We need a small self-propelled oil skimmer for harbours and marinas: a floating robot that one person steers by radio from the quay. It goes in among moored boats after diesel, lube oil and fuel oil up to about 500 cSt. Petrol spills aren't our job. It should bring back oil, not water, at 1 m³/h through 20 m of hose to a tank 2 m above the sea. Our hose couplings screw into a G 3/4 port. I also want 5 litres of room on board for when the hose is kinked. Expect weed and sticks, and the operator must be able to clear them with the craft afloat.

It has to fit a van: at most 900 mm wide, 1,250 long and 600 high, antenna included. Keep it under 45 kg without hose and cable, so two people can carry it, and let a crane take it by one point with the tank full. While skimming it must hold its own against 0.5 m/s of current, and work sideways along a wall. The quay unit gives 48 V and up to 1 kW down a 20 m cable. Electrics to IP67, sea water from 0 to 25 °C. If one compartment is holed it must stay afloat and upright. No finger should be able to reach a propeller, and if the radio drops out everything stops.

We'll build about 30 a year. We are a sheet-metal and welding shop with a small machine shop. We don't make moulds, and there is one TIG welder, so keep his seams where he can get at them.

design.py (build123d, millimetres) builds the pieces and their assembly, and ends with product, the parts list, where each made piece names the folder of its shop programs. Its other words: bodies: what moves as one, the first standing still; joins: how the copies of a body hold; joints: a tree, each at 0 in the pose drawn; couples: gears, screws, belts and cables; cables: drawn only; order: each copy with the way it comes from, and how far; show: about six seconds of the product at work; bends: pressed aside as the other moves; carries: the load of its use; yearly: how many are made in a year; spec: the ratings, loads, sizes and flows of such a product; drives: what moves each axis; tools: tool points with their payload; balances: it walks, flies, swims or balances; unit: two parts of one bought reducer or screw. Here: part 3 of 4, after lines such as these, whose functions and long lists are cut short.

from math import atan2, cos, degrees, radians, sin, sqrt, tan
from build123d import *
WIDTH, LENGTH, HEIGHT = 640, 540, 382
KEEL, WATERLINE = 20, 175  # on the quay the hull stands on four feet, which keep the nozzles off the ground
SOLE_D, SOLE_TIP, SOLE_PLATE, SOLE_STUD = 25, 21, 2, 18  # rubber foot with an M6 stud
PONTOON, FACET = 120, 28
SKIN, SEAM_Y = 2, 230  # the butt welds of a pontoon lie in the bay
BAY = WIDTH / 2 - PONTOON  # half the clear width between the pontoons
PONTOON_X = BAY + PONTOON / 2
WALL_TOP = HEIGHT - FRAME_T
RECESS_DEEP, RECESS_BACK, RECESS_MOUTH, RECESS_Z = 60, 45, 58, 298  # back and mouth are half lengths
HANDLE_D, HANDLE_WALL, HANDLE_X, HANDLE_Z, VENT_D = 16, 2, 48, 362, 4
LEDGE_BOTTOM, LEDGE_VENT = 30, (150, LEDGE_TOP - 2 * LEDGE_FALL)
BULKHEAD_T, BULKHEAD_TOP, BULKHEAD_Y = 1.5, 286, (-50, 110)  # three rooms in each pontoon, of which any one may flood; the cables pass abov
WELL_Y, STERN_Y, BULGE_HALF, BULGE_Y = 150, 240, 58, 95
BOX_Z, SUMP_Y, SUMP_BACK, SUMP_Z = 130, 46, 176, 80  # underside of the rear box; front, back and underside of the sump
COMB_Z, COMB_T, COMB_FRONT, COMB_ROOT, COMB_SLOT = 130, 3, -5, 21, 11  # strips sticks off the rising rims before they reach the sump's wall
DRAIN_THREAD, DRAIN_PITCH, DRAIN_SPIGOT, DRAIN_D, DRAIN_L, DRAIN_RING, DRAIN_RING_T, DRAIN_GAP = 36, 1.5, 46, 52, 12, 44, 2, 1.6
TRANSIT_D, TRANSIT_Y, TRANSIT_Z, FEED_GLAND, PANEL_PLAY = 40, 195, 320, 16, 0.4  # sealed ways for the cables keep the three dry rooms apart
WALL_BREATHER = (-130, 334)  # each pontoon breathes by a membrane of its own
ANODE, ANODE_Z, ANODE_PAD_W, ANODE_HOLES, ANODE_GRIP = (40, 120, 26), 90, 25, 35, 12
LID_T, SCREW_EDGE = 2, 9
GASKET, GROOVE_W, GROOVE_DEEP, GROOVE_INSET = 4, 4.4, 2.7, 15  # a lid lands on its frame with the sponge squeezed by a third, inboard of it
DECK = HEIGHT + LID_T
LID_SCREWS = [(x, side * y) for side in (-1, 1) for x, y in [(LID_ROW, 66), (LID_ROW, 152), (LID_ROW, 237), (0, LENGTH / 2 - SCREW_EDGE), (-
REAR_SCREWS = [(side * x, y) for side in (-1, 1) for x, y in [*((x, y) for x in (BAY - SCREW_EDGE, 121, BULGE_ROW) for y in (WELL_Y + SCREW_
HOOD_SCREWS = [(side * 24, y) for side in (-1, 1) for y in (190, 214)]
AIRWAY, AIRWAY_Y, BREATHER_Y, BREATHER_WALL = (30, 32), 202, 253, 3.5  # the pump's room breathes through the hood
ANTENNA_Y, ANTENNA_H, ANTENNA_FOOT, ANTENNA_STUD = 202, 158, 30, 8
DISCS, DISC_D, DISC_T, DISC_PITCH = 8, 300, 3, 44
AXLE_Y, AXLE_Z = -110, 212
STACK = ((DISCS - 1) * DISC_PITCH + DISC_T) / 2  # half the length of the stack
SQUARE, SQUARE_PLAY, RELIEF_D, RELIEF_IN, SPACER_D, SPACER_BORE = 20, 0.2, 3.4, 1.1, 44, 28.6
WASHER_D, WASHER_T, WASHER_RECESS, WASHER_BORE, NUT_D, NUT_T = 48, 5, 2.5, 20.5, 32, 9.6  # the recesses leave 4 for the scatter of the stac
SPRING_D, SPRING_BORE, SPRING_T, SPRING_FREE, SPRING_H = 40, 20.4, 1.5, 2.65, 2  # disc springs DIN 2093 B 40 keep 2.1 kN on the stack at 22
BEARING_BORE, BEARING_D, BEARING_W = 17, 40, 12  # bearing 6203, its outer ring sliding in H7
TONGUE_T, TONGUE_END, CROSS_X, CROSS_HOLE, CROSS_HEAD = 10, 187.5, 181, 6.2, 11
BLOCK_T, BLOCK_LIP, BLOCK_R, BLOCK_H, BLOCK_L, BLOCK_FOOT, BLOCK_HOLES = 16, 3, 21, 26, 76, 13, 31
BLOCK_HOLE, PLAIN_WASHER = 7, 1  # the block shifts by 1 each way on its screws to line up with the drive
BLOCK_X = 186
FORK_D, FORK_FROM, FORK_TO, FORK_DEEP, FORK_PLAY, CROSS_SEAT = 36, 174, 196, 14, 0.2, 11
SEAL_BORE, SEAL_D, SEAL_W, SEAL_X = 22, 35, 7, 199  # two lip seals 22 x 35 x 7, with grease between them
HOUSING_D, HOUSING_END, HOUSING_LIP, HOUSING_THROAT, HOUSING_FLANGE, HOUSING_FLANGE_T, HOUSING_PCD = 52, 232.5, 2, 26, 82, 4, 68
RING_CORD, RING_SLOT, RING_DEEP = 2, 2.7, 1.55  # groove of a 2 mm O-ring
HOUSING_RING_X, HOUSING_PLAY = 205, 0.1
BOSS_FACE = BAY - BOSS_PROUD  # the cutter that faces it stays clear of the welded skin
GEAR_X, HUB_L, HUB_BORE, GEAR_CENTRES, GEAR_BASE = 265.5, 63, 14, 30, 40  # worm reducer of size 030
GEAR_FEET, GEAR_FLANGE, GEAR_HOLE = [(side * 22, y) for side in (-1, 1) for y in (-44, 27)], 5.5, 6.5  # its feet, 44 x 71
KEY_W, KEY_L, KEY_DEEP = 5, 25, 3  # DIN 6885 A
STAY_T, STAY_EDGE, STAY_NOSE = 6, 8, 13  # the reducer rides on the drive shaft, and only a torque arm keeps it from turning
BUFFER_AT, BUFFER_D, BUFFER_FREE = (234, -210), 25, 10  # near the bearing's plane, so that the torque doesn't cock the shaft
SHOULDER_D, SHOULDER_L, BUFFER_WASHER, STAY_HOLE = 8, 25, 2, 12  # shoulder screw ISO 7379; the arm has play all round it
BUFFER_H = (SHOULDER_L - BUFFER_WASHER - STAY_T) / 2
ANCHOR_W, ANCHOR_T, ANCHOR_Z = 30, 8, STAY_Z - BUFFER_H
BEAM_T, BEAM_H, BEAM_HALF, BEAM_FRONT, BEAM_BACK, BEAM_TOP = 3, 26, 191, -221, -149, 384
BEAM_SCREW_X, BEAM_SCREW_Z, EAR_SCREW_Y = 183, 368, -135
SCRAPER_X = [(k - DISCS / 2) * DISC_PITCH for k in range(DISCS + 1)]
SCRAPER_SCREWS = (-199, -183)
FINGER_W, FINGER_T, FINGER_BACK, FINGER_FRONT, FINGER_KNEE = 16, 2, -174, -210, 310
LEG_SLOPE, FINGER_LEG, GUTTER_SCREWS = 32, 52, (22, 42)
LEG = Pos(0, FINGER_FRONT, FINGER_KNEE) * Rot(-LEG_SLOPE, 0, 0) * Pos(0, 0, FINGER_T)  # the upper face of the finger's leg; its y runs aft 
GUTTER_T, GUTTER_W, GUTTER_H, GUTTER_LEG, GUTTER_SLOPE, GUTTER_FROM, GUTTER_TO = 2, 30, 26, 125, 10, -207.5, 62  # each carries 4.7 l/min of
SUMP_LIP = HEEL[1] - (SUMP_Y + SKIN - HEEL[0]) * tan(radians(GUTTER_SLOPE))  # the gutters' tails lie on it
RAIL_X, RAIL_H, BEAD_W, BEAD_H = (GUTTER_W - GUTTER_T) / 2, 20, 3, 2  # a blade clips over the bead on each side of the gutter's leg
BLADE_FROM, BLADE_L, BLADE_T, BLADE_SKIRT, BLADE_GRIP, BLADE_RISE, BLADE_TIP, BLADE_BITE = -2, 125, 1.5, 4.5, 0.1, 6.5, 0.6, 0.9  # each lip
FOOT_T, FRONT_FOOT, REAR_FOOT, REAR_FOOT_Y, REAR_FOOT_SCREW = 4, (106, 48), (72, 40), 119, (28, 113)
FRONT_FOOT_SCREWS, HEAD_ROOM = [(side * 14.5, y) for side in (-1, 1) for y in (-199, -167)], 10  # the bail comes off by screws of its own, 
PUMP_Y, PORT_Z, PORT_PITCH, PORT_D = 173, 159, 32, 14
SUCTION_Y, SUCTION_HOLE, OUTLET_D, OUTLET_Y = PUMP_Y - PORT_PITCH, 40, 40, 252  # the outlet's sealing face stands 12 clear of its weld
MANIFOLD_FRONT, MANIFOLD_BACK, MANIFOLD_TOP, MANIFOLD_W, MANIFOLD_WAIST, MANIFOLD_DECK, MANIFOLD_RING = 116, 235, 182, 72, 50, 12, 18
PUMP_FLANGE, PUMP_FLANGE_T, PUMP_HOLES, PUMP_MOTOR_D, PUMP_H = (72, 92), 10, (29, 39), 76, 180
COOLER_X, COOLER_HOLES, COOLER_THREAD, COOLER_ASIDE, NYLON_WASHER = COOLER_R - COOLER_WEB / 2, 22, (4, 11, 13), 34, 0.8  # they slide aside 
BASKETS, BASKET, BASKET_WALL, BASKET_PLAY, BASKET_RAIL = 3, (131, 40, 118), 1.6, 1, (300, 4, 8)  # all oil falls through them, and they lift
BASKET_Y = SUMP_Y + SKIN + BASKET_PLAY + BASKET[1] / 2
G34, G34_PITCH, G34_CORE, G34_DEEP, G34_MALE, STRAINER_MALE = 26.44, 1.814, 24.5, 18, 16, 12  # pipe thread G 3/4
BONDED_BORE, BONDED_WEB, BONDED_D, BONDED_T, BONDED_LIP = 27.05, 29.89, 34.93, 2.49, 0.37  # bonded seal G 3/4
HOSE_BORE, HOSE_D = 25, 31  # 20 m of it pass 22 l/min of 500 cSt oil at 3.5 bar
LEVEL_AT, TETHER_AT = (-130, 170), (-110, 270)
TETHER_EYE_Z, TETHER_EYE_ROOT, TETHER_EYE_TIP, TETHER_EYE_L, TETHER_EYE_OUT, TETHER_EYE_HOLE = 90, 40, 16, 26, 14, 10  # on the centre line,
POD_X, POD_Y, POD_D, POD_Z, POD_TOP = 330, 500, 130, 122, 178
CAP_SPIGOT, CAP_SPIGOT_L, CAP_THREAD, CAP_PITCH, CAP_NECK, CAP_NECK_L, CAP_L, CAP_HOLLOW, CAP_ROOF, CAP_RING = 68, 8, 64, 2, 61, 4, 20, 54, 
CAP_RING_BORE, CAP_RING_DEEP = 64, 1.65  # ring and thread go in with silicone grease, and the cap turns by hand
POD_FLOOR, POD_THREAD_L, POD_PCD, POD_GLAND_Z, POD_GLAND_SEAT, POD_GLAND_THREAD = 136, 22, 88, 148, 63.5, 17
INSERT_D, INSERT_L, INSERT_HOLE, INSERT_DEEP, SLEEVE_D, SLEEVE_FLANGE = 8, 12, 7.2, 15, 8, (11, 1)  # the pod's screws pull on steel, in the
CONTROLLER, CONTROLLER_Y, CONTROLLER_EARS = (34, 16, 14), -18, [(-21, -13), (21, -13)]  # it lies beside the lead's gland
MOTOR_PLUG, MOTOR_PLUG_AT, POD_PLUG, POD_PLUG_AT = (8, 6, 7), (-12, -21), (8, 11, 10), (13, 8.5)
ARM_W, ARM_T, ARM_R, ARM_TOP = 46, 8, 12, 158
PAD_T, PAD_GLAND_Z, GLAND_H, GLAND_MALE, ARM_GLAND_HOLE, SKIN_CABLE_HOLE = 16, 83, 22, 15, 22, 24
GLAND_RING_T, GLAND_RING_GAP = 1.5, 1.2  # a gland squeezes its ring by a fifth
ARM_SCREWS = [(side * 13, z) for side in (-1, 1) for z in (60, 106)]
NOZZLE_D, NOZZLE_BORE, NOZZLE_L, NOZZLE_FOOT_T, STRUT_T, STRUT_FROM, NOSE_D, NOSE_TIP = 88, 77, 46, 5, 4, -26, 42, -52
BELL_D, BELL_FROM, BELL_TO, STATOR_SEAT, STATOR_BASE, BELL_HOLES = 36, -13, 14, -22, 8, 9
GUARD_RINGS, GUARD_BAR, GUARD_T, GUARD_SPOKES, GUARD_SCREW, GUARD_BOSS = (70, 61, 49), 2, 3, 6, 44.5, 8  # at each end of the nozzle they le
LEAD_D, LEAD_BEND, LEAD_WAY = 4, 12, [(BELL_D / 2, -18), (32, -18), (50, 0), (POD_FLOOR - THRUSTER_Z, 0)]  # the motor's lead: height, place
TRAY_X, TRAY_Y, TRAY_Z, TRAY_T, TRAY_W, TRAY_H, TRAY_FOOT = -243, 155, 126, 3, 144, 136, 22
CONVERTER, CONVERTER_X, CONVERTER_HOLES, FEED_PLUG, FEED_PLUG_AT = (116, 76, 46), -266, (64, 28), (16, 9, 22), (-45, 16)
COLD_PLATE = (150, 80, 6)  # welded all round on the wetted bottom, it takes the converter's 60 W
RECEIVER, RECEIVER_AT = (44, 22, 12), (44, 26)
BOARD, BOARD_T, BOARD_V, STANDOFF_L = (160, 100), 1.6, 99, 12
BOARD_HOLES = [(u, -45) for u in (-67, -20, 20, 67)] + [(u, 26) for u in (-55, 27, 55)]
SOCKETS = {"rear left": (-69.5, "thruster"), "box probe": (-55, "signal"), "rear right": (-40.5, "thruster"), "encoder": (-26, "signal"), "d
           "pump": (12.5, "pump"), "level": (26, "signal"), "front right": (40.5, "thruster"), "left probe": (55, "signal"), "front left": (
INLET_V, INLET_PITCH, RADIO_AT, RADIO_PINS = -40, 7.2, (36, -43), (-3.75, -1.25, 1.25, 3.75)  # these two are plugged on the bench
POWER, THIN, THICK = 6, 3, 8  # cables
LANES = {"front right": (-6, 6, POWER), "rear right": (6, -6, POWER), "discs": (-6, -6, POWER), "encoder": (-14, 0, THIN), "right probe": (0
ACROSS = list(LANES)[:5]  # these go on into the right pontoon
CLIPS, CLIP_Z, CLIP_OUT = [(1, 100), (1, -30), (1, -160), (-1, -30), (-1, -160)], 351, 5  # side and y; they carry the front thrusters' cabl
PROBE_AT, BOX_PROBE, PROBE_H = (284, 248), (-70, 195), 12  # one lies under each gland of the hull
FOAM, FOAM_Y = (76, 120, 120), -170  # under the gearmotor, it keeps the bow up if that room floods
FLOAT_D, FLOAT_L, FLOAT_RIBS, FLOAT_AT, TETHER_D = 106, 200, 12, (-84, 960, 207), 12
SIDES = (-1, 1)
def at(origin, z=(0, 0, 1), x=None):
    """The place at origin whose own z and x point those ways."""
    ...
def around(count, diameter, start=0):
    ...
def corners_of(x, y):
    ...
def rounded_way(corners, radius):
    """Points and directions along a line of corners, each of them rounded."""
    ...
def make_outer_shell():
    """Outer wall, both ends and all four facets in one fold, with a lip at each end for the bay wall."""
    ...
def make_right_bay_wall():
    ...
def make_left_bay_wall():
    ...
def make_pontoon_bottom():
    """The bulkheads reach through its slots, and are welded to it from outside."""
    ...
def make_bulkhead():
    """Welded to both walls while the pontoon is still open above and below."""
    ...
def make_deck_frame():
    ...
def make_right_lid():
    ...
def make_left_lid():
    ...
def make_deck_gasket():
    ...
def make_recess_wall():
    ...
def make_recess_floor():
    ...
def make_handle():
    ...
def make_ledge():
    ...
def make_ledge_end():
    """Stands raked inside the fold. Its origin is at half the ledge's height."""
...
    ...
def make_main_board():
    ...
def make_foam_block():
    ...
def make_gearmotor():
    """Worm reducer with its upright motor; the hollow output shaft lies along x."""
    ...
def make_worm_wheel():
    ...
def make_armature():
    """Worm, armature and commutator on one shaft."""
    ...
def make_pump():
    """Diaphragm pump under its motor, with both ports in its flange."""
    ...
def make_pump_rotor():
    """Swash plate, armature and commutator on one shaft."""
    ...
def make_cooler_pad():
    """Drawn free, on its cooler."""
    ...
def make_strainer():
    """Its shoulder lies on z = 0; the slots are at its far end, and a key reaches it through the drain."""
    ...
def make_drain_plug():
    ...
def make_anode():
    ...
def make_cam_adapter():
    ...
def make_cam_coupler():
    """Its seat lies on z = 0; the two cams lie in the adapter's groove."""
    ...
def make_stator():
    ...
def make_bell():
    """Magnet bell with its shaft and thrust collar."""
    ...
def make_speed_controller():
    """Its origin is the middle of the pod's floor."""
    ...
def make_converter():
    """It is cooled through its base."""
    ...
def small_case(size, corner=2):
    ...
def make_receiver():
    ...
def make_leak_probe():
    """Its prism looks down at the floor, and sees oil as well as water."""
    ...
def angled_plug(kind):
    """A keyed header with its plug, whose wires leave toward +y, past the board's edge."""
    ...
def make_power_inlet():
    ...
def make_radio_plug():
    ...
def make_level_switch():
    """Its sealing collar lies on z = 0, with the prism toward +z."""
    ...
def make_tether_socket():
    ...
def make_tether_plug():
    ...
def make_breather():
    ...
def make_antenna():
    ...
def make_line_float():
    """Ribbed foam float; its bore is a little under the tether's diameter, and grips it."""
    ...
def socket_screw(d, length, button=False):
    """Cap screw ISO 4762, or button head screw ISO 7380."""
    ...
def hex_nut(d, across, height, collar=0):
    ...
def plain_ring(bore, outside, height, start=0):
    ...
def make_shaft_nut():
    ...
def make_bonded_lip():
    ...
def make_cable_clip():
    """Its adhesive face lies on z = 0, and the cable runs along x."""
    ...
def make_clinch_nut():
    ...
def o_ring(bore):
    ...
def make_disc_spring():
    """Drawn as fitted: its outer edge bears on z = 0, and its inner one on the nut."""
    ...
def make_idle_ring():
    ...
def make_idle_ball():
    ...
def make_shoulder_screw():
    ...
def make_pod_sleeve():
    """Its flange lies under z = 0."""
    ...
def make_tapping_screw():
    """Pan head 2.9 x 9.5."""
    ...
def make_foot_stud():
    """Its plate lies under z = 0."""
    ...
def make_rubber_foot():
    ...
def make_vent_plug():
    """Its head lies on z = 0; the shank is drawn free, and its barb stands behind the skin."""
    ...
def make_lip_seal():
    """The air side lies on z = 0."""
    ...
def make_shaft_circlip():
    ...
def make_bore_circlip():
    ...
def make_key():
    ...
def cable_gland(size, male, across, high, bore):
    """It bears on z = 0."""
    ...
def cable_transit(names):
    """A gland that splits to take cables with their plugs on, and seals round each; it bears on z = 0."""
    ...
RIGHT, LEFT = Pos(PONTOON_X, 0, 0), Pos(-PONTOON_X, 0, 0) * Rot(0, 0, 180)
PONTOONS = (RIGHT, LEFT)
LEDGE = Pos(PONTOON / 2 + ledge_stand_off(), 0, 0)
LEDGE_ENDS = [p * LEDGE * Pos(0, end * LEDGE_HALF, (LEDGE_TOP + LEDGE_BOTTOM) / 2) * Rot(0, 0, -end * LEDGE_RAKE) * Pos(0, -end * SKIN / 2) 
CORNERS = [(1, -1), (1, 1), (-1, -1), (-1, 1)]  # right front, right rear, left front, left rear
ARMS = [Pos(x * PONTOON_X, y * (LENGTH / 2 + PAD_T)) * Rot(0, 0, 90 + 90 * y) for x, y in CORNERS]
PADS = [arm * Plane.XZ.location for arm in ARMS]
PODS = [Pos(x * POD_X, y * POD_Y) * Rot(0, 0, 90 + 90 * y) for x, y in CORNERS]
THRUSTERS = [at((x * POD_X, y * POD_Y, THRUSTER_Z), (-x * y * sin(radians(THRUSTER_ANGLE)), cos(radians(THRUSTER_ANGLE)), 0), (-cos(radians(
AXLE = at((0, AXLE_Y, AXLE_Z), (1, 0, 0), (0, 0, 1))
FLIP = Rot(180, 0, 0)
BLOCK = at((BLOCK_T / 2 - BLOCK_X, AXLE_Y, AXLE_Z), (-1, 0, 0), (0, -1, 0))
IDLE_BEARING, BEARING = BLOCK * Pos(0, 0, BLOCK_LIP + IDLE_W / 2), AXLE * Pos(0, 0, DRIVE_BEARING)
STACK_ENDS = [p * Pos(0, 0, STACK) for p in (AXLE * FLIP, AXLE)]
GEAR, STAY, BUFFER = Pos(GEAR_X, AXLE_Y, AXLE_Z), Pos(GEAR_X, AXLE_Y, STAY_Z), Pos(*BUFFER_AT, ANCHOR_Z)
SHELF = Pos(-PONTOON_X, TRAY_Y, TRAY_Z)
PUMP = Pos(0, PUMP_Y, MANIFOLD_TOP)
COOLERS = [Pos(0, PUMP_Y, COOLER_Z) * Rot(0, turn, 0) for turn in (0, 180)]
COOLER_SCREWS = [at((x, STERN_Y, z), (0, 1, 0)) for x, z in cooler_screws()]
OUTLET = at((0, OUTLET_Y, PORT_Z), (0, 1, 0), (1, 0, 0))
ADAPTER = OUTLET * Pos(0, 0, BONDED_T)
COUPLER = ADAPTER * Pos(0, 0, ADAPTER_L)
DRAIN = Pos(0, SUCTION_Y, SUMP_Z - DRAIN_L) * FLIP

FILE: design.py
BASKET_X = [(k - (BASKETS - 1) / 2) * (BASKET[0] + BASKET_PLAY) for k in range(BASKETS)]
GUTTER_SEAL = at((0, SUMP_Y + SKIN, SUMP_LIP), (0, 1, 0), (-1, 0, 0))
TETHER_EYE = at((0, SUMP_BACK, TETHER_EYE_Z), (0, 0, 1), (0, 1, 0))
ANODE_SEAT = at(((FACET - WIDTH) / 2, (LENGTH - FACET) / 2, ANODE_Z), (-1, 1, 0), (-1, -1, 0)) * Pos(0, 0, PAD_T)
SOLES = [Pos(x * PONTOON_X, y * (LENGTH + PAD_T) / 2, KEEL) for x, y in CORNERS]
TRANSITS = [at((x, TRANSIT_Y, TRANSIT_Z), (1, 0, 0), (0, 1, 0)) for x in (BAY + SKIN, -BAY)]
FEED = at((-BAY, TRANSIT_Y, TETHER_AT[1]), (1, 0, 0), (0, 1, 0))
WALL_BREATHERS = [at((side * BAY, *WALL_BREATHER), (-side, 0, 0), (0, 1, 0)) for side in (1, -1)]
PROBES = [*[Pos(x * PROBE_AT[0], y * PROBE_AT[1], KEEL + SKIN) * Rot(0, 0, -90 * x) for x, y in CORNERS], Pos(*BOX_PROBE, BOX_Z + SKIN)]
POD_ROOMS = [p * Pos(0, 0, POD_FLOOR) for p in PODS]
POD_SCREWS = [p * Pos(x, y, POD_Z - ARM_T - NOZZLE_FOOT_T) for p in PODS for x, y in around(4, POD_PCD)]
GLAND_SEATS = [p * Pos(0, PAD_GLAND_Z) for p in PADS] + [p * at((0, POD_GLAND_SEAT, POD_GLAND_Z), (0, 1, 0)) for p in PODS] + POD_ROOMS
TETHER = at((TETHER_AT[0], STERN_Y, TETHER_AT[1]), (0, 1, 0))
LEVEL = at((LEVEL_AT[0], WELL_Y, LEVEL_AT[1]), (0, -1, 0))
HOOD = Pos(0, 0, DECK)
ANTENNA = Pos(-PONTOON_X, ANTENNA_Y, DECK)
TRAY = at((TRAY_X, TRAY_Y, TRAY_Z), (-1, 0, 0), (0, -1, 0))
BOARD_TOP = TRAY * Pos(0, BOARD_V, STANDOFF_L + BOARD_T)
CONVERTER_SEAT = Pos(CONVERTER_X, TRAY_Y, KEEL + SKIN + COLD_PLATE[2]) * Rot(0, 0, 90)
FEED_SOCKET = CONVERTER_SEAT * Pos(*FEED_PLUG_AT, CONVERTER[2])
WIPED = [(k, side) for k in range(DISCS + 1) for side in SIDES if 0 <= k + side <= DISCS]  # gutter, and the side on which it has a disc
BLADES = [Pos(SCRAPER_X[k], 0) * LEG * Pos(side * RAIL_X, BLADE_FROM + BLADE_L / 2, RAIL_H) * Rot(0, 0, 90 - 90 * side) * Rot(90, 0, 0) for k, side in WIPED]
GUTTER_FIXINGS = [Pos(x, 0) * LEG * Pos(0, y) for x in SCRAPER_X for y in GUTTER_SCREWS]


def plugs_of(kind):
    return [BOARD_TOP * Pos(u, 0) for u, its in SOCKETS.values() if its == kind]


if __name__ == "__main__":
    outer_shell, bottom, deck_frame, deck_gasket = make_outer_shell(), make_pontoon_bottom(), make_deck_frame(), make_deck_gasket()
    recess_wall, recess_floor, handle, ledge, ledge_end = make_recess_wall(), make_recess_floor(), make_handle(), make_ledge(), make_ledge_end()
    arm_pad, bracket, bulkhead, foot_stud, rubber_foot = make_arm_pad(), make_beam_bracket(), make_bulkhead(), make_foot_stud(), make_rubber_foot()
    finger, blade, gutter, basket = make_finger(), make_blade(), make_gutter(), make_basket()
    cooler, cooler_pad, nylon_washer = make_motor_cooler(), make_cooler_pad(), plain_ring(4.3, 9, NYLON_WASHER)
    disc, spacer, washer, disc_spring, clamp_nut = make_disc(), make_spacer(), make_clamp_washer(), make_disc_spring(), make_shaft_nut()
    lip_seal, buffer = make_lip_seal(), plain_ring(SHOULDER_D + 0.2, BUFFER_D, BUFFER_FREE, (BUFFER_H - BUFFER_FREE) / 2)
    right_arm, left_arm, pod, cap, nozzle, propeller, guard = make_right_arm(), make_left_arm(), make_pod(), make_pod_cap(), make_nozzle(), make_propeller(), make_propeller_guard()
    stator, bell, controller = make_stator(), make_bell(), make_speed_controller()
    gland, lead_gland = (cable_gland(12, GLAND_MALE, 15, GLAND_H, d + 0.5) for d in (POWER, LEAD_D))
    pod_insert, pod_sleeve, motor_plug, pod_plug = plain_ring(5, INSERT_D, INSERT_L), make_pod_sleeve(), small_case(MOTOR_PLUG, 1), small_case(POD_PLUG, 1)
    cap_ring, port_ring, probe, signal_plug, thruster_plug = o_ring(CAP_RING_BORE), o_ring(MANIFOLD_RING), make_leak_probe(), angled_plug("signal"), angled_plug("thruster")
    breather, vent_plug, transit_nut, tapping_screw = make_breather(), make_vent_plug(), hex_nut(TRANSIT_D, 48, 7), make_tapping_screw()
    lock_nut, clinch_nut, standoff, insert = hex_nut(4, 7, 3.2, 1.8), make_clinch_nut(), plain_ring(3, 4.2, STANDOFF_L), plain_ring(4, 5, 6, -6)
    button_4x8, button_4x10, button_4x12, button_5x10 = (socket_screw(*size, button=True) for size in ((4, 8), (4, 10), (4, 12), (5, 10)))
    button_3x6, thin_nut, foot_nut, clip = socket_screw(3, 6, button=True), hex_nut(12, 18, 6), hex_nut(6, 10, 5.2, 1.8), make_cable_clip()
    plain_washer, gland_ring = plain_ring(5.3, 10, PLAIN_WASHER), plain_ring(12, 15, GLAND_RING_T)
    cap_3x8, cap_3x10, cap_5x10, cap_5x16, cap_5x20, cap_5x25, cap_6x16, cap_6x20 = (socket_screw(*size) for size in ((3, 8), (3, 10), (5, 10), (5, 16), (5, 20), (5, 25), (6, 16), (6, 20)))
    assembly = Compound(children=[
        *[p * outer_shell for p in PONTOONS],  # Outer shell
        RIGHT * make_right_bay_wall(),  # Right bay wall-1
        LEFT * make_left_bay_wall(),  # Left bay wall-1
        *[p * Pos(0, 0, KEEL) * bottom for p in PONTOONS],  # Pontoon bottom
        *[p * Pos(0, y, KEEL) * bulkhead for p in PONTOONS for y in BULKHEAD_Y],  # Bulkhead
        *[p * Pos(0, 0, WALL_TOP) * deck_frame for p in PONTOONS],  # Deck frame
        *[p * recess_wall for p in PONTOONS],  # Recess wall
        *[p * Pos(0, 0, RECESS_Z - SKIN) * recess_floor for p in PONTOONS],  # Recess floor
        *[p * Pos(HANDLE_X, 0, HANDLE_Z) * handle for p in PONTOONS],  # Handle
        *[p * LEDGE * ledge for p in PONTOONS],  # Ledge
        *[p * ledge_end for p in LEDGE_ENDS],  # Ledge end

        *[p * at((PONTOON / 2 - SKIN, *LEDGE_VENT), (-1, 0, 0)) * vent_plug for p in PONTOONS],  # Vent plug
        SHELF * make_shelf(),  # Shelf-1
        CONVERTER_SEAT * make_cold_plate(),  # Cold plate-1
        Pos(PONTOON_X, BUFFER_AT[1], ANCHOR_Z) * make_torque_anchor(),  # Torque anchor-1
        *[p * arm_pad for p in PADS],  # Arm pad
        *[p * foot_stud for p in SOLES],  # Foot stud
        *[p * rubber_foot for p in SOLES],  # Rubber foot
        ANODE_SEAT * make_anode_pad(),  # Anode pad-1
        ANODE_SEAT * make_anode(),  # Anode-1
        *[ANODE_SEAT * Pos(x, y, ANODE_GRIP) * cap_6x20 for x, y in anode_holes()],  # Anode screw
        *[Pos(0, 0, BEAM_SCREW_Z) * Rot(0, turn, 0) * bracket for turn in (0, 180)],  # Beam bracket
        AXLE * Pos(0, 0, BOSS_FACE) * FLIP * make_seal_boss(),  # Seal boss-1
        Pos(-BAY, AXLE_Y, AXLE_Z - BLOCK_H) * FLIP * make_bearing_seat(),  # Bearing seat-1
        Pos(0, 0, 0) * make_stern(),  # Stern-1
        Pos(0, 0, 0) * make_sump(),  # Sump-1
        GUTTER_SEAL * make_gutter_seal(),  # Gutter seal-1
        Pos(0, BASKET_Y + (BASKET[1] + BASKET_RAIL[1]) / 2 + BASKET_PLAY, SUMP_Z + SKIN) * make_basket_rail(),  # Basket rail-1
        *[Pos(x, BASKET_Y, SUMP_Z + SKIN) * basket for x in BASKET_X],  # Basket
        Pos(0, 0, COMB_Z) * make_debris_comb(),  # Debris comb-1
        Pos(0, SUCTION_Y, SUMP_Z) * make_drain_boss(),  # Drain boss-1
        DRAIN * plain_ring(DRAIN_THREAD, DRAIN_RING, DRAIN_RING_T, (DRAIN_GAP - DRAIN_RING_T) / 2),  # Drain ring-1
        DRAIN * Pos(0, 0, DRAIN_GAP) * make_drain_plug(),  # Drain plug-1
        TETHER_EYE * make_tether_eye(),  # Tether eye-1
        Pos(0, 0, 0) * make_well_wall(),  # Well wall-1
        Pos(0, 0, 0) * make_manifold(),  # Manifold-1
        Pos(0, 0, WALL_TOP) * make_rear_frame(),  # Rear frame-1
        *[p * Pos(0, 0, HEIGHT - GROOVE_DEEP) * deck_gasket for p in PONTOONS],  # Deck gasket
        RIGHT * Pos(0, 0, HEIGHT) * make_right_lid(),  # Right lid-1
        LEFT * Pos(0, 0, HEIGHT) * make_left_lid(),  # Left lid-1
        Pos(0, 0, HEIGHT - GROOVE_DEEP) * make_rear_gasket(),  # Rear gasket-1
        Pos(0, 0, HEIGHT) * make_rear_lid(),  # Rear lid-1
        *[p * Pos(x, y, DECK) * button_4x8 for p, screws in ((RIGHT, LID_SCREWS), (LEFT, LID_SCREWS), (Pos(0, 0), REAR_SCREWS)) for x, y in screws],  # Lid screw
        HOOD * Pos(0, 0, GROOVE_DEEP - GASKET) * make_hood_gasket(),  # Hood gasket-1
        HOOD * make_hood(),  # Hood-1
        *[HOOD * Pos(x, y) * FLIP * insert for x, y in HOOD_SCREWS],  # Hood insert
        *[Pos(x, y, HEIGHT) * FLIP * button_4x8 for x, y in HOOD_SCREWS],  # Hood screw
        *[p * breather for p in (HOOD * Pos(0, BREATHER_Y) * FLIP, *WALL_BREATHERS)],  # Breather
        *[p * thin_nut for p in (HOOD * Pos(0, BREATHER_Y, BREATHER_WALL), *[p * Pos(0, 0, -SKIN) * FLIP for p in WALL_BREATHERS])],  # Breather nut
        ANTENNA * make_antenna(),  # Antenna-1
        ANTENNA * Pos(0, 0, -LID_T) * FLIP * hex_nut(ANTENNA_STUD, 13, 4),  # Antenna nut-1
        Pos(0, 0, 0) * make_front_beam(),  # Front beam-1
        *[at((side * BEAM_SCREW_X, BEAM_FRONT, BEAM_SCREW_Z), (0, -1, 0)) * button_5x10 for side in (1, -1)],  # Beam screw
        *[at((side * BEAM_HALF - side * BEAM_T, EAR_SCREW_Y, BEAM_SCREW_Z), (-side, 0, 0)) * button_5x10 for side in (1, -1)],  # Beam screw
        *[at((side * BEAM_HALF, EAR_SCREW_Y, BEAM_SCREW_Z), (side, 0, 0)) * plain_washer for side in (1, -1)],  # Beam washer
        Pos(0, 0, 0) * make_right_bail_plate(),  # Right bail plate-1
        Pos(0, 0, 0) * make_left_bail_plate(),  # Left bail plate-1
        Pos(0, 0, BEAM_TOP) * make_front_foot(),  # Front bail foot-1
        Pos(0, 0, DECK) * make_rear_foot(),  # Rear bail foot-1
        *[Pos(x, y, BEAM_TOP - BEAM_T) * FLIP * clinch_nut for x, y in FRONT_FOOT_SCREWS],  # Front foot nut
        *[Pos(x, y, BEAM_TOP + FOOT_T) * button_4x10 for x, y in FRONT_FOOT_SCREWS],  # Front foot screw
        *[Pos(x, y, DECK + FOOT_T) * button_4x12 for x, y in rear_holes()[-2:]],  # Rear foot screw
        *[Pos(x, 0) * finger for x in SCRAPER_X],  # Finger
        *[Pos(x, 0) * gutter for x in SCRAPER_X],  # Gutter
        *[p * blade for p in BLADES],  # Blade
        *[p * Pos(0, 0, GUTTER_T) * button_4x10 for p in GUTTER_FIXINGS],  # Gutter screw
        *[p * Pos(0, 0, -FINGER_T) * FLIP * lock_nut for p in GUTTER_FIXINGS],  # Gutter nut
        *[Pos(x, y, BEAM_TOP) * button_4x12 for x in SCRAPER_X for y in SCRAPER_SCREWS],  # Scraper screw
        *[Pos(x, y, BEAM_TOP - BEAM_T - FINGER_T) * FLIP * lock_nut for x in SCRAPER_X for y in SCRAPER_SCREWS],  # Scraper nut
        AXLE * make_disc_shaft(),  # Disc shaft-1
        *[AXLE * Pos(0, 0, k * DISC_PITCH - STACK) * disc for k in range(DISCS)],  # Disc
        *[AXLE * Pos(0, 0, k * DISC_PITCH - STACK + DISC_T) * spacer for k in range(DISCS - 1)],  # Spacer
        *[p * washer for p in STACK_ENDS],  # Clamp washer
        *[p * Pos(0, 0, WASHER_T) * disc_spring for p in STACK_ENDS],  # Disc spring
        *[p * Pos(0, 0, WASHER_T + SPRING_H) * clamp_nut for p in STACK_ENDS],  # Clamp nut
        BLOCK * make_pillow_block(),  # Pillow block-1
        *[Pos(-BLOCK_X, AXLE_Y + side * BLOCK_HOLES, AXLE_Z - BLOCK_H + BLOCK_FOOT) * plain_washer for side in SIDES],  # Block washer
        *[Pos(-BLOCK_X, AXLE_Y + side * BLOCK_HOLES, AXLE_Z - BLOCK_H + BLOCK_FOOT + PLAIN_WASHER) * cap_5x20 for side in SIDES],  # Block screw
        IDLE_BEARING * make_idle_ring(),  # Idle bearing ring-1
        IDLE_BEARING * make_idle_ball(),  # Idle bearing ball-1
        BEARING * plain_ring(BEARING_BORE, 24.4, BEARING_W),  # Bearing inner ring-1
        BEARING * plain_ring(24.8, BEARING_D, BEARING_W),  # Bearing outer ring-1
        BEARING * Pos(0, 0, BEARING_W + 0.05) * make_bore_circlip(),  # Bore circlip-1
        BEARING * Pos(0, 0, BEARING_W + 0.05) * make_shaft_circlip(),  # Shaft circlip-1
        AXLE * make_drive_shaft(),  # Drive shaft-1
        AXLE * at((CROSS_SEAT, 0, CROSS_X), (1, 0, 0)) * socket_screw(6, 25),  # Cross screw-1
        AXLE * at((HUB_BORE / 2 - KEY_DEEP, 0, GEAR_X), (1, 0, 0), (0, 0, 1)) * make_key(),  # Key-1
        AXLE * make_seal_housing(),  # Seal housing-1
        *[AXLE * Pos(0, 0, SEAL_X + k * SEAL_W) * FLIP * lip_seal for k in (1, 2)],  # Lip seal
        AXLE * Pos(0, 0, HOUSING_RING_X + RING_SLOT / 2) * o_ring(49),  # Housing O-ring-1
        *[AXLE * Pos(x, y, BOSS_FACE - HOUSING_FLANGE_T) * FLIP * cap_5x16 for x, y in around(4, HOUSING_PCD, 45)],  # Housing screw
        STAY * make_torque_arm(),  # Torque arm-1
        GEAR * make_gearmotor(),  # Gearmotor case-1
        AXLE * Pos(0, 0, GEAR_X) * make_worm_wheel(),  # Worm wheel-1
        GEAR * Pos(0, -GEAR_CENTRES) * make_armature(),  # Worm and armature-1
        *[STAY * Pos(x, y) * FLIP * cap_6x20 for x, y in GEAR_FEET],  # Gearmotor screw
        *[STAY * Pos(x, y, STAY_T + GEAR_FLANGE) * foot_nut for x, y in GEAR_FEET],  # Gearmotor nut
        *[BUFFER * Pos(0, 0, z) * buffer for z in (0, BUFFER_H + STAY_T)],  # Buffer
        BUFFER * Pos(0, 0, SHOULDER_L - BUFFER_WASHER) * plain_ring(SHOULDER_D + 0.4, 24, BUFFER_WASHER),  # Buffer washer-1
        BUFFER * Pos(0, 0, SHOULDER_L) * make_shoulder_screw(),  # Buffer screw-1
        PUMP * make_pump(),  # Pump-1
        PUMP * make_pump_rotor(),  # Pump rotor-1
        *[PUMP * Pos(0, side * PORT_PITCH, -RING_DEEP / 2) * port_ring for side in SIDES],  # Port O-ring
        *[PUMP * Pos(x, y, PUMP_FLANGE_T) * cap_5x20 for x, y in corners_of(*PUMP_HOLES)],  # Pump screw
        *[p * cooler for p in COOLERS],  # Motor cooler
        *[p * cooler_pad for p in COOLERS],  # Cooler pad
        *[p * nylon_washer for p in COOLER_SCREWS],  # Cooler washer
        *[p * Pos(0, 0, NYLON_WASHER) * button_4x12 for p in COOLER_SCREWS],  # Cooler screw
        Pos(0, SUCTION_Y, BOX_Z + SKIN) * FLIP * make_strainer(),  # Strainer-1
        OUTLET * plain_ring(BONDED_WEB, BONDED_D, BONDED_T),  # Bonded seal ring-1
        OUTLET * make_bonded_lip(),  # Bonded seal lip-1
        ADAPTER * make_cam_adapter(),  # Cam adapter-1
        COUPLER * make_cam_coupler(),  # Cam coupler-1
        *[ARMS[k] * right_arm for k in (0, 3)],  # Right-hand arm
        *[ARMS[k] * left_arm for k in (1, 2)],  # Left-hand arm
        *[p * Pos(x, z, ARM_T) * cap_6x16 for p in PADS for x, z in ARM_SCREWS],  # Arm screw
        *[p * pod for p in PODS],  # Pod
        *[p * Pos(0, 0, POD_TOP) * cap for p in PODS],  # Pod cap
        *[p * Pos(0, 0, POD_TOP - CAP_RING - RING_SLOT / 2) * cap_ring for p in PODS],  # Cap O-ring
        *[p * Pos(0, 0, NOZZLE_FOOT_T + ARM_T) * pod_insert for p in POD_SCREWS],  # Pod insert
        *[p * pod_sleeve for p in POD_SCREWS],  # Pod sleeve
        *[p * Pos(0, 0, -SLEEVE_FLANGE[1]) * FLIP * cap_5x25 for p in POD_SCREWS],  # Pod screw
        *[p * controller for p in POD_ROOMS],  # Speed controller
        *[p * Pos(*MOTOR_PLUG_AT, CONTROLLER[2]) * motor_plug for p in POD_ROOMS],  # Motor plug
        *[p * at((POD_PLUG_AT[0], CONTROLLER_Y + CONTROLLER[1] / 2, POD_PLUG_AT[1]), (0, 1, 0), (1, 0, 0)) * pod_plug for p in POD_ROOMS],  # Pod plug
        *[p * Pos(x, y, 3) * cap_3x10 for p in POD_ROOMS for x, y in CONTROLLER_EARS],  # Controller screw
        *[p * nozzle for p in THRUSTERS],  # Nozzle
        *[p * stator for p in THRUSTERS],  # Thruster stator
        *[p * bell for p in THRUSTERS],  # Thruster rotor
        *[p * propeller for p in THRUSTERS],  # Propeller
        *[p * Pos(side * BELL_HOLES, 0, STATOR_SEAT - 5) * FLIP * cap_3x10 for p in THRUSTERS for side in SIDES],  # Stator screw
        *[p * Pos(side * BELL_HOLES, 0, BELL_TO + 3) * cap_3x8 for p in THRUSTERS for side in SIDES],  # Propeller screw
        *[p * Pos(0, 0, NOZZLE_L / 2) * guard for p in THRUSTERS],  # Propeller guard
        *[p * Pos(side * GUARD_SCREW, 0, NOZZLE_L / 2 + GUARD_T) * tapping_screw for p in THRUSTERS for side in SIDES],  # Guard screw
        *[p * Pos(0, 0, (GLAND_RING_GAP - GLAND_RING_T) / 2) * gland_ring for p in GLAND_SEATS],  # Gland ring
        *[p * Pos(0, 0, GLAND_RING_GAP) * gland for p in GLAND_SEATS[:4]],  # Hull gland
        *[p * Pos(0, 0, GLAND_RING_GAP) * gland for p in GLAND_SEATS[4:8]],  # Pod gland
        *[p * Pos(0, 0, GLAND_RING_GAP) * lead_gland for p in POD_ROOMS],  # Lead gland
        *[at((side * (BAY + SKIN), y, CLIP_Z), (side, 0, 0), (0, 1, 0)) * clip for side, y in CLIPS],  # Cable clip
        TRANSITS[0] * cable_transit(ACROSS),  # Right transit-1
        TRANSITS[1] * cable_transit(LANES),  # Left transit-1
        *[p * Pos(0, 0, -SKIN) * Rot(180, 0, 30) * transit_nut for p in TRANSITS],  # Transit nut
        FEED * cable_gland(FEED_GLAND, 8, 19, 25, THICK),  # Feed gland-1
        FEED * Pos(0, 0, -SKIN) * FLIP * hex_nut(FEED_GLAND, 22, 5),  # Feed gland nut-1
        TRAY * make_tray(),  # Tray-1
        *[SHELF * Pos(x, y, TRAY_T) * cap_5x10 for x, y in shelf_holes()],  # Tray screw
        CONVERTER_SEAT * make_converter(),  # Converter-1
        FEED_SOCKET * small_case(FEED_PLUG),  # Feed plug-1
        *[CONVERTER_SEAT * Pos(x, y, 3) * button_4x8 for x, y in corners_of(*CONVERTER_HOLES)],  # Converter screw
        TRAY * Pos(*RECEIVER_AT, TRAY_T) * make_receiver(),  # Receiver-1
        *[TRAY * Pos(u, v) * standoff for u, v in board_holes()],  # Standoff
        BOARD_TOP * Pos(0, 0, -BOARD_T) * make_main_board(),  # Main board-1
        *[BOARD_TOP * Pos(u, v) * button_3x6 for u, v in BOARD_HOLES],  # Board screw
        *[p * thruster_plug for p in plugs_of("thruster")],  # Thruster plug
        plugs_of("pump")[0] * angled_plug("pump"),  # Pump plug-1
        plugs_of("discs")[0] * angled_plug("discs"),  # Disc motor plug-1
        *[p * signal_plug for p in plugs_of("signal")],  # Signal plug
        BOARD_TOP * Pos(0, INLET_V) * make_power_inlet(),  # Power plug-1
        BOARD_TOP * Pos(*RADIO_AT) * make_radio_plug(),  # Radio plug-1
        *[p * probe for p in PROBES],  # Leak probe
        Pos(PONTOON_X, FOAM_Y, KEEL + SKIN) * make_foam_block(),  # Foam block-1
        LEVEL * make_level_switch(),  # Level switch-1
        LEVEL * Pos(0, 0, -SKIN) * FLIP * thin_nut,  # Level switch nut-1
        TETHER * make_tether_socket(),  # Tether socket-1
        TETHER * Pos(0, 0, -SKIN) * FLIP * hex_nut(24, 30, 6),  # Socket nut-1
        TETHER * make_tether_plug(),  # Tether plug-1
        at(FLOAT_AT, (0, 1, 0)) * make_line_float(),  # Line float-1
    ])


def copies(name, first, last=None):
    """The names of a piece's copies: the first so many, or from first to last."""
    return [f"{name}-{k}" for k in (range(first, last + 1) if last else range(1, first + 1))]


def made(name, material, finish, **more):
    return {name: {"folder": name.lower().replace(" ", "_").replace("-", "_"), "material": material, "finish": finish, **more}}


def bought(what, material, finish, grams, **more):
    return {"bought": what, "material": material, "finish": finish, "grams": grams, **more}


def fastener(what):
    return {"bought": what, "material": STAINLESS, "finish": "stainless steel"}


def thread(male, d, pitch, start, end):
    return {"male": male, "d": d, "pitch": pitch, "from": list(start), "to": list(end)}


def stud(d, pitch, length):
    return thread(True, d, pitch, (0, 0, 0), (0, 0, -length))


def put(names, way=None, travel=40, **more):
    return {"put": [names] if isinstance(names, str) else names, **({"from": list(way), "travel": travel} if way else {}), **more}


def way_of(place, x=0, y=0, z=0):
    """A direction of a placed piece, in the product's frame."""
    return tuple(round(v, 6) for v in (place * Pos(x, y, z)).position - place.position)


def point_of(place, *point):
    return tuple((place * Pos(*point)).position)


def cable(d, finish, corners, radius=None):
    return {"d": d, "finish": finish, "through": [["hull", list(p), list(way)] for p, way in rounded_way(corners, radius or 3.3 * d)]}


def line(d, finish, points):
    """A hose or rope that hangs freely through the points."""
    ways = [(Vector(b) - Vector(a)).normalized() for a, b in zip([points[0], *points], [*points[1:], points[-1]])]
    return {"d": d, "finish": finish, "through": [["hull", list(p), list(way)] for p, way in zip(points, ways)]}


SHEET, PLATE, STAINLESS = "aluminium 5052-H32", "aluminium 6061-T6", "stainless steel 316"
ORANGE, BLACK = "#c8551e paint", "black plastic"
TOP, BELOW, BOW, STERN, STARBOARD, PORT = (0, 0, 1), (0, 0, -1), (0, -1, 0), (0, 1, 0), (1, 0, 0), (-1, 0, 0)
GEARMOTOR = "worm gearbox motor size 030, 24 V 120 W 3000 rpm, 50:1, hollow shaft 14, with Hall encoder"
OIL_PUMP = "flanged five-chamber diaphragm pump with its DC motor 24 V 250 W 1450 rpm, 22 l/min, FKM valves, 3.5 bar bypass, thermal cut-out in the motor; runs dry and passes 2 mm grit"
SPEED_CONTROLLER = "brushless speed controller 24 V 20 A, reversing, potted, with keyed crimp plugs for motor and supply"
DC_CONVERTER = "DC converter 48 V to 24 V 50 A, potted, cooled through its base, with thermal cut-out, input fuse and sealed keyed input plug"
PLASTIC_BEARING = "all-plastic spherical plain bearing 17 x 30 x 14, for use in sea water"
RUBBER_FOOT = "rubber foot with stud 25 x 20, M6 x 18, 26 kg"
THRUSTER_MOTOR = "flooded brushless outrunner motor 3536, 24 V 130 W, potted stator"
GLAND = bought("cable gland M12 x 1.5 with a long thread of 15, cable 3.5 to 7 mm, nylon, IP68", "PA6", BLACK, 5, threads=[stud(12, 1.5, GLAND_MALE)])
CAM_COUPLING = f"cam lever coupling set DN25: reducing adapter G3/4 and coupler with gasket, crimped on a hose of {HOSE_BORE} bore"
BONDED_SEAL = "bonded seal G 3/4, 27.05 x 34.93 x 2.49, nitrile, 400 bar"
PODS_NAMED = ["right front", "right rear", "left front", "left rear"]
ARM_NAMES = ["Right-hand arm-1", "Left-hand arm-1", "Left-hand arm-2", "Right-hand arm-2"]
BAY_WALLS = ["Right bay wall-1", "Left bay wall-1"]

pieces = {}
for name in ("Outer shell", "Right bay wall", "Left bay wall", "Pontoon bottom", "Bulkhead", "Deck frame", "Recess wall", "Recess floor", "Ledge", "Ledge end", "Shelf", "Stern", "Sump", "Debris comb", "Well wall", "Rear frame", "Tether eye",
             "Right lid", "Left lid", "Rear lid", "Front beam", "Right bail plate", "Left bail plate", "Front bail foot", "Rear bail foot", "Right-hand arm", "Left-hand arm"):
    pieces |= made(name, SHEET, ORANGE)
for name in ("Handle", "Arm pad", "Beam bracket", "Seal boss", "Bearing seat", "Manifold", "Drain boss", "Anode pad", "Torque anchor", "Cold plate", "Basket rail"):
    pieces |= made(name, PLATE, ORANGE)
for name in ("Deck gasket", "Rear gasket", "Hood gasket", "Gutter seal"):
    pieces |= made(name, "foam", "black rubber")
for name in ("Finger", "Disc shaft", "Drive shaft", "Clamp washer"):
    pieces |= made(name, STAINLESS, "stainless steel")
for name in ("Seal housing", "Pillow block"):
    pieces |= made(name, PLATE, "black anodised aluminium")
for name in ("Torque arm", "Tray"):
    pieces |= made(name, SHEET, "aluminium")
for name in ("Nozzle", "Propeller", "Propeller guard"):
    pieces |= made(name, "PA12", "#4a5058 plastic")
pieces |= made("Hood", "PA12", ORANGE) | made("Gutter", "PA12", BLACK) | made("Blade", "TPU", "black rubber", flexible=True) | made("Disc", "PVC", "#a9aaa6 plastic") | made("Spacer", "acetal (POM)", BLACK)
pieces |= made("Pod", "HDPE", "#626a74 plastic", threads=[thread(False, CAP_THREAD, CAP_PITCH, (0, 0, POD_TOP - CAP_SPIGOT_L), (0, 0, POD_TOP - POD_THREAD_L))])
pieces |= made("Pod cap", PLATE, "grey anodised aluminium", threads=[thread(True, CAP_THREAD, CAP_PITCH, (0, 0, -CAP_SPIGOT_L - CAP_NECK_L), (0, 0, -CAP_L))])
pieces |= made("Main board", "FR4", "green") | made("Foam block", "foam", "white foam") | made("Basket", "PA12", BLACK) | made("Motor cooler", "aluminium 6063-T6", "aluminium")
pieces |= {name: fastener(what) for what, names in {
    "ISO7380 M3x6": ["Board screw"], "ISO7380 M4x8": ["Lid screw", "Hood screw", "Converter screw"], "ISO7380 M4x10": ["Front foot screw", "Gutter screw"], "ISO7380 M4x12": ["Scraper screw", "Rear foot screw", "Cooler screw"],
    "ISO7380 M5x10": ["Beam screw"], "ISO4762 M3x8": ["Propeller screw"], "ISO4762 M3x10": ["Controller screw", "Stator screw"], "TAPPING 2.9x9.5": ["Guard screw"],
    "ISO4762 M5x10": ["Tray screw"], "ISO4762 M5x16": ["Housing screw"], "ISO4762 M5x20": ["Block screw", "Pump screw"], "ISO4762 M5x25": ["Pod screw"],
    "ISO4762 M6x16": ["Arm screw"], "ISO4762 M6x20": ["Gearmotor screw", "Anode screw"], "ISO4762 M6x25": ["Cross screw"], "ISO10511 M4": ["Scraper nut", "Gutter nut"], "ISO7040 M6": ["Gearmotor nut"], "ISO4035 M8": ["Antenna nut"],
    "ISO4035 M12x1.5": ["Level switch nut", "Breather nut"], "ISO7089 M5": ["Beam washer", "Block washer"], "CLINCH M4": ["Front foot nut"], "STANDOFF M3x12": ["Standoff"],
    "BEARING 6203": ["Bearing inner ring", "Bearing outer ring"],
}.items() for name in names}
pieces |= {name: {"bought": f"ORING {bore}x{RING_CORD}", "material": "rubber NBR", "finish": "black rubber"} for name, bore in (("Housing O-ring", 49), ("Port O-ring", MANIFOLD_RING), ("Cap O-ring", CAP_RING_BORE))}
pieces |= {
    "Hood insert": {"bought": "INSERT M4x6"},
    "Cooler washer": {"bought": "NYLON M4"},  # with the paste, it seals the screw's hole in the stern

    "Cooler pad": bought("thermal gap pad 75 x 70 x 2, 3 W/mK, self-adhesive", "silicone", "grey rubber", 31),
    "Breather": bought("membrane vent M12 x 1.5, IP68, with its O-ring", "PA6", BLACK, 3, threads=[stud(12, 1.5, 11)]),
    "Antenna": bought("whip antenna 433 MHz, sealed foot with M8 stud", "TPU", BLACK, 35, threads=[stud(ANTENNA_STUD, 1.25, 10)]),
    "Clamp nut": bought("self-locking shaft nut GUK M20 x 1.5, with nylon ring", STAINLESS, "stainless steel", 27, threads=[thread(False, SQUARE, 1.5, (0, 0, 0), (0, 0, NUT_T))]),
    "Disc spring": bought(f"disc spring DIN 2093 B, 40 x 20.4 x 1.5, free height {SPRING_FREE}, stainless", "stainless spring steel 301", "stainless steel", 11),
    "Idle bearing ring": bought(PLASTIC_BEARING, "PA6-GF30", BLACK, 3),
    "Idle bearing ball": bought(PLASTIC_BEARING, "acetal (POM)", "yellow plastic", 4),
    "Buffer": bought("rubber buffer ring for a torque arm, 25 x 8.2 x 10, nitrile", "rubber NBR", "black rubber", 5),
    "Buffer washer": bought("large washer ISO 7093 8.4 x 24 x 2", STAINLESS, "stainless steel", 6),
    "Buffer screw": bought("shoulder screw ISO 7379 8 x 25, M6", STAINLESS, "stainless steel", 17, threads=[thread(True, 6, 1, (0, 0, -SHOULDER_L), (0, 0, -SHOULDER_L - 11))]),
    "Foot stud": bought(RUBBER_FOOT, STAINLESS, "stainless steel", 9.9, threads=[thread(True, 6, 1, (0, 0, 0), (0, 0, SOLE_STUD))]),
    "Rubber foot": bought(RUBBER_FOOT, "rubber NBR", "black rubber", 9),
    "Anode": bought("bolt-on zinc hull anode 120 x 40 x 26, holes 70 apart", "zinc", "zinc", 800),
    "Vent plug": bought("push-in sealing plug for a 4 mm hole, nitrile", "rubber NBR", "black rubber", 0.3),
    "Drain plug": bought("screw plug M36 x 1.5, nylon, hexagon 24", "PA6-GF30", BLACK, 32, threads=[stud(DRAIN_THREAD, DRAIN_PITCH, DRAIN_L + SKIN)]),
    "Drain ring": bought("flat sealing ring 36 x 44 x 2, nitrile", "rubber NBR", "black rubber", 1.2),
    "Bore circlip": bought("bore circlip DIN 472 40 x 1.75, groove 42.5 x 1.85", "stainless spring steel 301", "stainless steel", 5),
    "Shaft circlip": bought("shaft circlip DIN 471 17 x 1, groove 16.2 x 1.1", "stainless spring steel 301", "stainless steel", 0.8),
    "Key": bought("parallel key DIN6885 A 5 x 5 x 25, steel C45", "steel C45", "bright steel", 4.7),
    "Lip seal": bought("rotary shaft seal 22 x 35 x 7, type A, fkm", "rubber FKM", "brown rubber", 10),
    "Gearmotor case": bought(GEARMOTOR, "aluminium A380", "#3c5a8c paint", 1650),
    "Worm wheel": bought(GEARMOTOR, "phosphor bronze", "bronze", 320),
    "Worm and armature": bought(GEARMOTOR, "steel C45", "bright steel", 480),
    "Pump": bought(OIL_PUMP, "PP-GF30", BLACK, 1900),
    "Pump rotor": bought(OIL_PUMP, "steel C45", "bright steel", 950),
    "Strainer": bought("suction strainer G3/4, 4 mm slots, acetal", "acetal (POM)", BLACK, 22, threads=[stud(G34, G34_PITCH, STRAINER_MALE)]),
    "Bonded seal ring": bought(BONDED_SEAL, STAINLESS, "stainless steel", 5),
    "Bonded seal lip": bought(BONDED_SEAL, "rubber NBR", "black rubber", 0.4),
    "Cam adapter": bought(CAM_COUPLING, PLATE, "aluminium", 75, threads=[stud(G34, G34_PITCH, G34_MALE)]),
    "Cam coupler": bought(CAM_COUPLING, PLATE, "aluminium", 170),
    "Speed controller": bought(SPEED_CONTROLLER, PLATE, "blue anodised aluminium", 30),
    "Motor plug": bought(SPEED_CONTROLLER, "PA6 V0", "yellow plastic", 2),
    "Pod plug": bought(SPEED_CONTROLLER, "PA6 V0", BLACK, 3),
    "Pod insert": bought("self-tapping thread insert M5, 8 x 12", STAINLESS, "stainless steel", 2.7, threads=[thread(True, INSERT_D, -1, (0, 0, 0), (0, 0, INSERT_L)), thread(False, 5, 0.8, (0, 0, 0), (0, 0, INSERT_L))]),
    "Pod sleeve": bought("flanged compression limiter M5, 8 x 5, knurled", STAINLESS, "stainless steel", 1.7),
    "Thruster stator": bought(THRUSTER_MOTOR, "PA6-GF30", "copper", 85, threads=[thread(False, 3, 0.5, (side * BELL_HOLES, 0, STATOR_SEAT), (side * BELL_HOLES, 0, STATOR_SEAT + 6.5)) for side in SIDES]),
    "Thruster rotor": bought(THRUSTER_MOTOR, STAINLESS, "stainless steel", 70, threads=[thread(False, 3, 0.5, (side * BELL_HOLES, 0, BELL_TO), (side * BELL_HOLES, 0, BELL_TO - 5)) for side in SIDES]),
    "Hull gland": GLAND,
    "Pod gland": GLAND,
    "Lead gland": GLAND,
    "Gland ring": bought("flat sealing ring for a cable gland M12, 12 x 15 x 1.5, nitrile", "rubber NBR", "black rubber", 0.1),
    "Cable clip": bought("adhesive cable clip for a 6 mm cable", "PA6", BLACK, 0.5),
    "Right transit": bought("split cable gland M40 x 1.5 for 5 cables, IP68, with its O-ring", "PC", BLACK, 60, threads=[stud(TRANSIT_D, 1.5, 14)]),
    "Left transit": bought("split cable gland M40 x 1.5 for 8 cables, IP68, with its O-ring", "PC", BLACK, 60, threads=[stud(TRANSIT_D, 1.5, 14)]),
    "Transit nut": bought("split locknut M40 x 1.5", "PC", BLACK, 7, threads=[thread(False, TRANSIT_D, 1.5, (0, 0, 0), (0, 0, 7))]),
    "Feed gland": bought("cable gland M16 x 1.5, cable 4.5 to 10 mm, nylon, IP68, with its O-ring", "PA6", BLACK, 7, threads=[stud(FEED_GLAND, 1.5, 8)]),
    "Feed gland nut": bought("gland locknut M16 x 1.5", "PA6", BLACK, 1.3, threads=[thread(False, FEED_GLAND, 1.5, (0, 0, 0), (0, 0, 5))]),
    "Converter": bought(DC_CONVERTER, "aluminium A380", "aluminium", 940),
    "Feed plug": bought(DC_CONVERTER, "PA6 V0", "yellow plastic", 7),
    "Receiver": bought("radio receiver 433 MHz 5 V, with fail-safe output and telemetry", "ABS", BLACK, 15),
    "Thruster plug": bought("keyed angled header and plug 5.08, 3 poles, 12 A", "PA6 V0", "green plastic", 7),
    "Pump plug": bought("angled connector pair XT60PW, 45 A", "PA6 V0", "yellow plastic", 8),
    "Disc motor plug": bought("angled connector pair XT30PW, 15 A, 30 A peak", "PA6 V0", "yellow plastic", 3),
    "Power plug": bought("connector pair XT60, 60 A", "PA6 V0", "yellow plastic", 7),
    "Signal plug": bought("angled header and plug JST PH, 3 poles", "PA6 V0", "white plastic", 0.5),
    "Radio plug": bought("header and plug JST XH, 4 poles", "PA6 V0", "white plastic", 1),
    "Leak probe": bought("optical leak sensor for oil and water, 5 V, open collector, with a loop-through lead", "PPSU", BLACK, 9),
    "Level switch": bought("optical level switch M12 x 1.5, 5 V, with sealing collar", "PPSU", BLACK, 12, threads=[stud(12, 1.5, 16)]),
    "Tether socket": bought("power connector 2 poles 30 A, IP68, M24 x 1.5", "PA6-GF30", BLACK, 35, threads=[stud(24, 1.5, 16)]),
    "Tether plug": bought("power connector 2 poles 30 A, IP68, M24 x 1.5", "PA6-GF30", BLACK, 55),
    "Socket nut": bought("connector locknut M24 x 1.5", "PA6-GF30", BLACK, 4, threads=[thread(False, 24, 1.5, (0, 0, 0), (0, 0, 6))]),
    "Line float": bought("line float 106 x 200, for a 12 mm cable", "foam", "#2f78f0 plastic", 110),
}

# All seams are TIG-welded with 5183 filler; those that show are ground flush before the hull is coated.
welds = [("Seal boss-1", BAY_WALLS[0]), ("Bearing seat-1", BAY_WALLS[1]), ("Torque anchor-1", BAY_WALLS[0]), ("Torque anchor-1", "Outer shell-1"), ("Shelf-1", BAY_WALLS[1]), ("Cold plate-1", "Pontoon bottom-2"), ("Anode pad-1", "Outer shell-2")]
welds += [(name, "Stern-1") for name in ("Well wall-1", "Manifold-1", "Rear frame-1", "Sump-1")] + [("Rear frame-1", "Well wall-1"), *((name, "Sump-1") for name in ("Tether eye-1", "Drain boss-1", "Debris comb-1", "Basket rail-1"))]
welds += [("Right bail plate-1", "Left bail plate-1"), *((f"{hand} bail plate-1", f"{end} bail foot-1") for hand in ("Right", "Left") for end in ("Front", "Rear"))]
for k, inner in enumerate(BAY_WALLS, 1):
    welds += [(f"{name}-{k}", f"Outer shell-{k}") for name in ("Pontoon bottom", "Deck frame", "Recess wall", "Recess floor", "Ledge")]
    welds += [(f"{name}-{k}", inner) for name in ("Outer shell", "Pontoon bottom", "Deck frame", "Beam bracket")] + [(name, inner) for name in ("Stern-1", "Well wall-1", "Sump-1", "Debris comb-1")]
    welds += [("Stern-1", f"Outer shell-{k}"), ("Rear frame-1", f"Deck frame-{k}")]
    welds += [(f"{name}-{k}", f"Recess wall-{k}") for name in ("Recess floor", "Handle", "Deck frame")]
    for j in (2 * k - 1, 2 * k):
        welds += [(f"Ledge end-{j}", f"Ledge-{k}"), (f"Ledge end-{j}", f"Outer shell-{k}"), (f"Arm pad-{j}", f"Outer shell-{k}")]
        welds += [(f"Bulkhead-{j}", name) for name in (f"Outer shell-{k}", inner, f"Pontoon bottom-{k}")]
joins = [[a, b, "weld"] for a, b in welds]
joins += [[a, "Tray-1", "press"] for a in copies("Standoff", len(BOARD_HOLES))]
joins += [[a, "Front beam-1", "press"] for a in copies("Front foot nut", 4)]
joins += [[a, f"Nozzle-{k // 4 + 1}", "press"] for k, a in enumerate(copies("Pod sleeve", 16))]
joins += [[a, "Hood-1", "press"] for a in copies("Hood insert", 4)]  # knurled and set hot
joins += [[a, "Seal housing-1", "press"] for a in copies("Lip seal", 2)]  # their rubber cases are up to 0.3 over the bore when free; drawn at its size
joins += [["Bearing inner ring-1", "Drive shaft-1", "press"], ["Idle bearing ring-1", "Pillow block-1", "press"]]
joins += [["Bore circlip-1", "Seal housing-1", "snap"], ["Shaft circlip-1", "Drive shaft-1", "snap"]]
joins += [[f"Vent plug-{k}", f"Outer shell-{k}", "snap"] for k in (1, 2)]
joins += [[f"Blade-{j}", f"Gutter-{k + 1}", "snap"] for j, (k, side) in enumerate(WIPED, 1)]
joins += [[f"Leak probe-{k}", f"Pontoon bottom-{1 + (x < 0)}", "glue"] for k, (x, y) in enumerate(CORNERS, 1)] + [["Leak probe-5", "Stern-1", "glue"], ["Receiver-1", "Tray-1", "glue"], ["Gutter seal-1", "Sump-1", "glue"]]
joins += [[f"Cooler pad-{k}", f"Motor cooler-{k}", "glue"] for k in (1, 2)] + [["Foam block-1", "Pontoon bottom-1", "glue"]]
joins += [[a, "Sump-1", "rests"] for a in copies("Basket", BASKETS)]
joins += [[f"Cable clip-{k}", BAY_WALLS[side < 0], "glue"] for k, (side, y) in enumerate(CLIPS, 1)]
PLUGS = [*copies("Thruster plug", 4), "Pump plug-1", "Disc motor plug-1", *copies("Signal plug", 5), "Power plug-1", "Radio plug-1"]
joins += [[a, "Main board-1", "solder"] for a in PLUGS]
# Screws of the propellers, stators, pods, drive and pump are set with medium threadlocker. Arm screws, feet and all other stainless threads in aluminium go in with zinc jointing paste; neither is listed as a join


def pontoon_steps(k, out, inside, on_wall, on_shell, bottom):
    """Pontoon k, whose outboard side is toward out. The steps inside, on_wall and on_shell add what only this one has."""
    inward = (-out[0], 0, 0)
    return [
        {"group": f"recess {k}", "steps": [put(f"Recess wall-{k}"), put(f"Recess floor-{k}", BELOW), put(f"Handle-{k}", out)]},
        {"group": f"ledge {k}", "steps": [put(f"Ledge-{k}"), *[put(f"Ledge end-{j}", way_of(PONTOONS[k - 1], y=end)) for j, end in zip((2 * k - 1, 2 * k), SIDES)]]},
        {"group": f"bay wall {k}", "steps": [put(BAY_WALLS[k - 1]), put(f"Beam bracket-{k}", inward), *on_wall]},
        {"group": f"pontoon {k}", "steps": [put(f"Outer shell-{k}"), *inside, put(f"@recess {k}", inward, 120), put(f"@bay wall {k}", inward, 80), put(copies("Bulkhead", 2 * k - 1, 2 * k), BELOW, 280),
                                            put(f"@ledge {k}", out, 60), put(f"Arm pad-{2 * k - 1}", BOW), put(f"Arm pad-{2 * k}", STERN), *on_shell, put(bottom, BELOW), put(f"Deck frame-{k}", TOP)]}]


def scraper_steps(k):
    up, down, two = way_of(LEG, z=1), way_of(LEG, z=-1), (2 * k - 1, 2 * k)
    blades = [f"Blade-{j}" for j, (gutter, side) in enumerate(WIPED, 1) if gutter == k - 1]
    return {"group": f"scraper {k}", "steps": [put(f"Gutter-{k}"), put(f"Finger-{k}", BOW, 60), put(copies("Gutter screw", *two), up), put(copies("Gutter nut", *two), down), put(blades, up, 15)]}


def corner_steps(k):
    """Thruster, pod and arm at corner k."""
    aft, nose, out, home = way_of(THRUSTERS[k - 1], z=1), way_of(THRUSTERS[k - 1], z=-1), way_of(PADS[k - 1], z=1), way_of(PODS[k - 1], y=1)
    two, four = (2 * k - 1, 2 * k), (4 * k - 3, 4 * k)
    return [
        {"group": f"thruster {k}", "steps": [put(f"Nozzle-{k}"), put(copies("Pod sleeve", *four), BELOW, 10), put([f"Thruster stator-{k}", f"Thruster rotor-{k}"], aft, 80), put(copies("Stator screw", *two), nose),
                                             put(f"Propeller-{k}", aft, 70), put(copies("Propeller screw", *two), aft)]},
        {"group": f"cap {k}", "steps": [put(f"Pod cap-{k}"), put(f"Cap O-ring-{k}", BELOW)]},
        {"group": f"pod {k}", "steps": [put(f"Pod-{k}"), put(copies("Pod insert", *four), BELOW), put(f"Gland ring-{k + 8}", TOP, 60), put(f"Lead gland-{k}", TOP, 70),
                                        put(f"Gland ring-{k + 4}", home), put(f"Pod gland-{k}", home)]},
        put(f"Gland ring-{k}", out), put(f"Hull gland-{k}", out), put(ARM_NAMES[k - 1], out), put(copies("Arm screw", *four), out),
        put(f"@pod {k}", TOP), put(f"@thruster {k}", BELOW), put(copies("Pod screw", *four), BELOW),  # the motor's lead is drawn up through the slack gland, whose nut is then tightened from above
        put([f"Speed controller-{k}", f"Motor plug-{k}", f"Pod plug-{k}"], TOP, 60), put(copies("Controller screw", *two), TOP, 60),  # the lead's crimped pins are latched into their plug
        put(f"Propeller guard-{k}", aft), put(copies("Guard screw", *two), aft), put(f"@cap {k}", TOP)]


def basket_step(k, across=0):
    """A basket is lifted over the rail, drawn aft from under the gutters, and up. The middle one first slides into the place of its neighbour."""
    return put(f"Basket-{k}", path=[move for move in ([across, 0, 0], [0, 0, BASKET_RAIL[2] + 1], [0, 20, 0], [0, 0, HEIGHT]) if any(move)])


COOLERS_ASIDE = {f"{name}-{k}": [side * COOLER_ASIDE, 0, 0] for name in ("Motor cooler", "Cooler pad") for k, side in ((1, 1), (2, -1))}
order = [
    *pontoon_steps(1, STARBOARD, [put("Torque anchor-1", TOP, 330)], [put("Seal boss-1", STARBOARD)], [], "Pontoon bottom-1"),
    {"group": "left bottom", "steps": [put("Pontoon bottom-2"), put("Cold plate-1", TOP)]},
    *pontoon_steps(2, PORT, [], [put("Bearing seat-1", STARBOARD), put("Shelf-1", PORT)], [put("Anode pad-1", way_of(ANODE_SEAT, z=1))], "@left bottom"),
    {"group": "rear box", "steps": [put("Stern-1"), put("Manifold-1", BOW, 160), put("Well wall-1", TOP, 260), put("Rear frame-1", TOP)]},
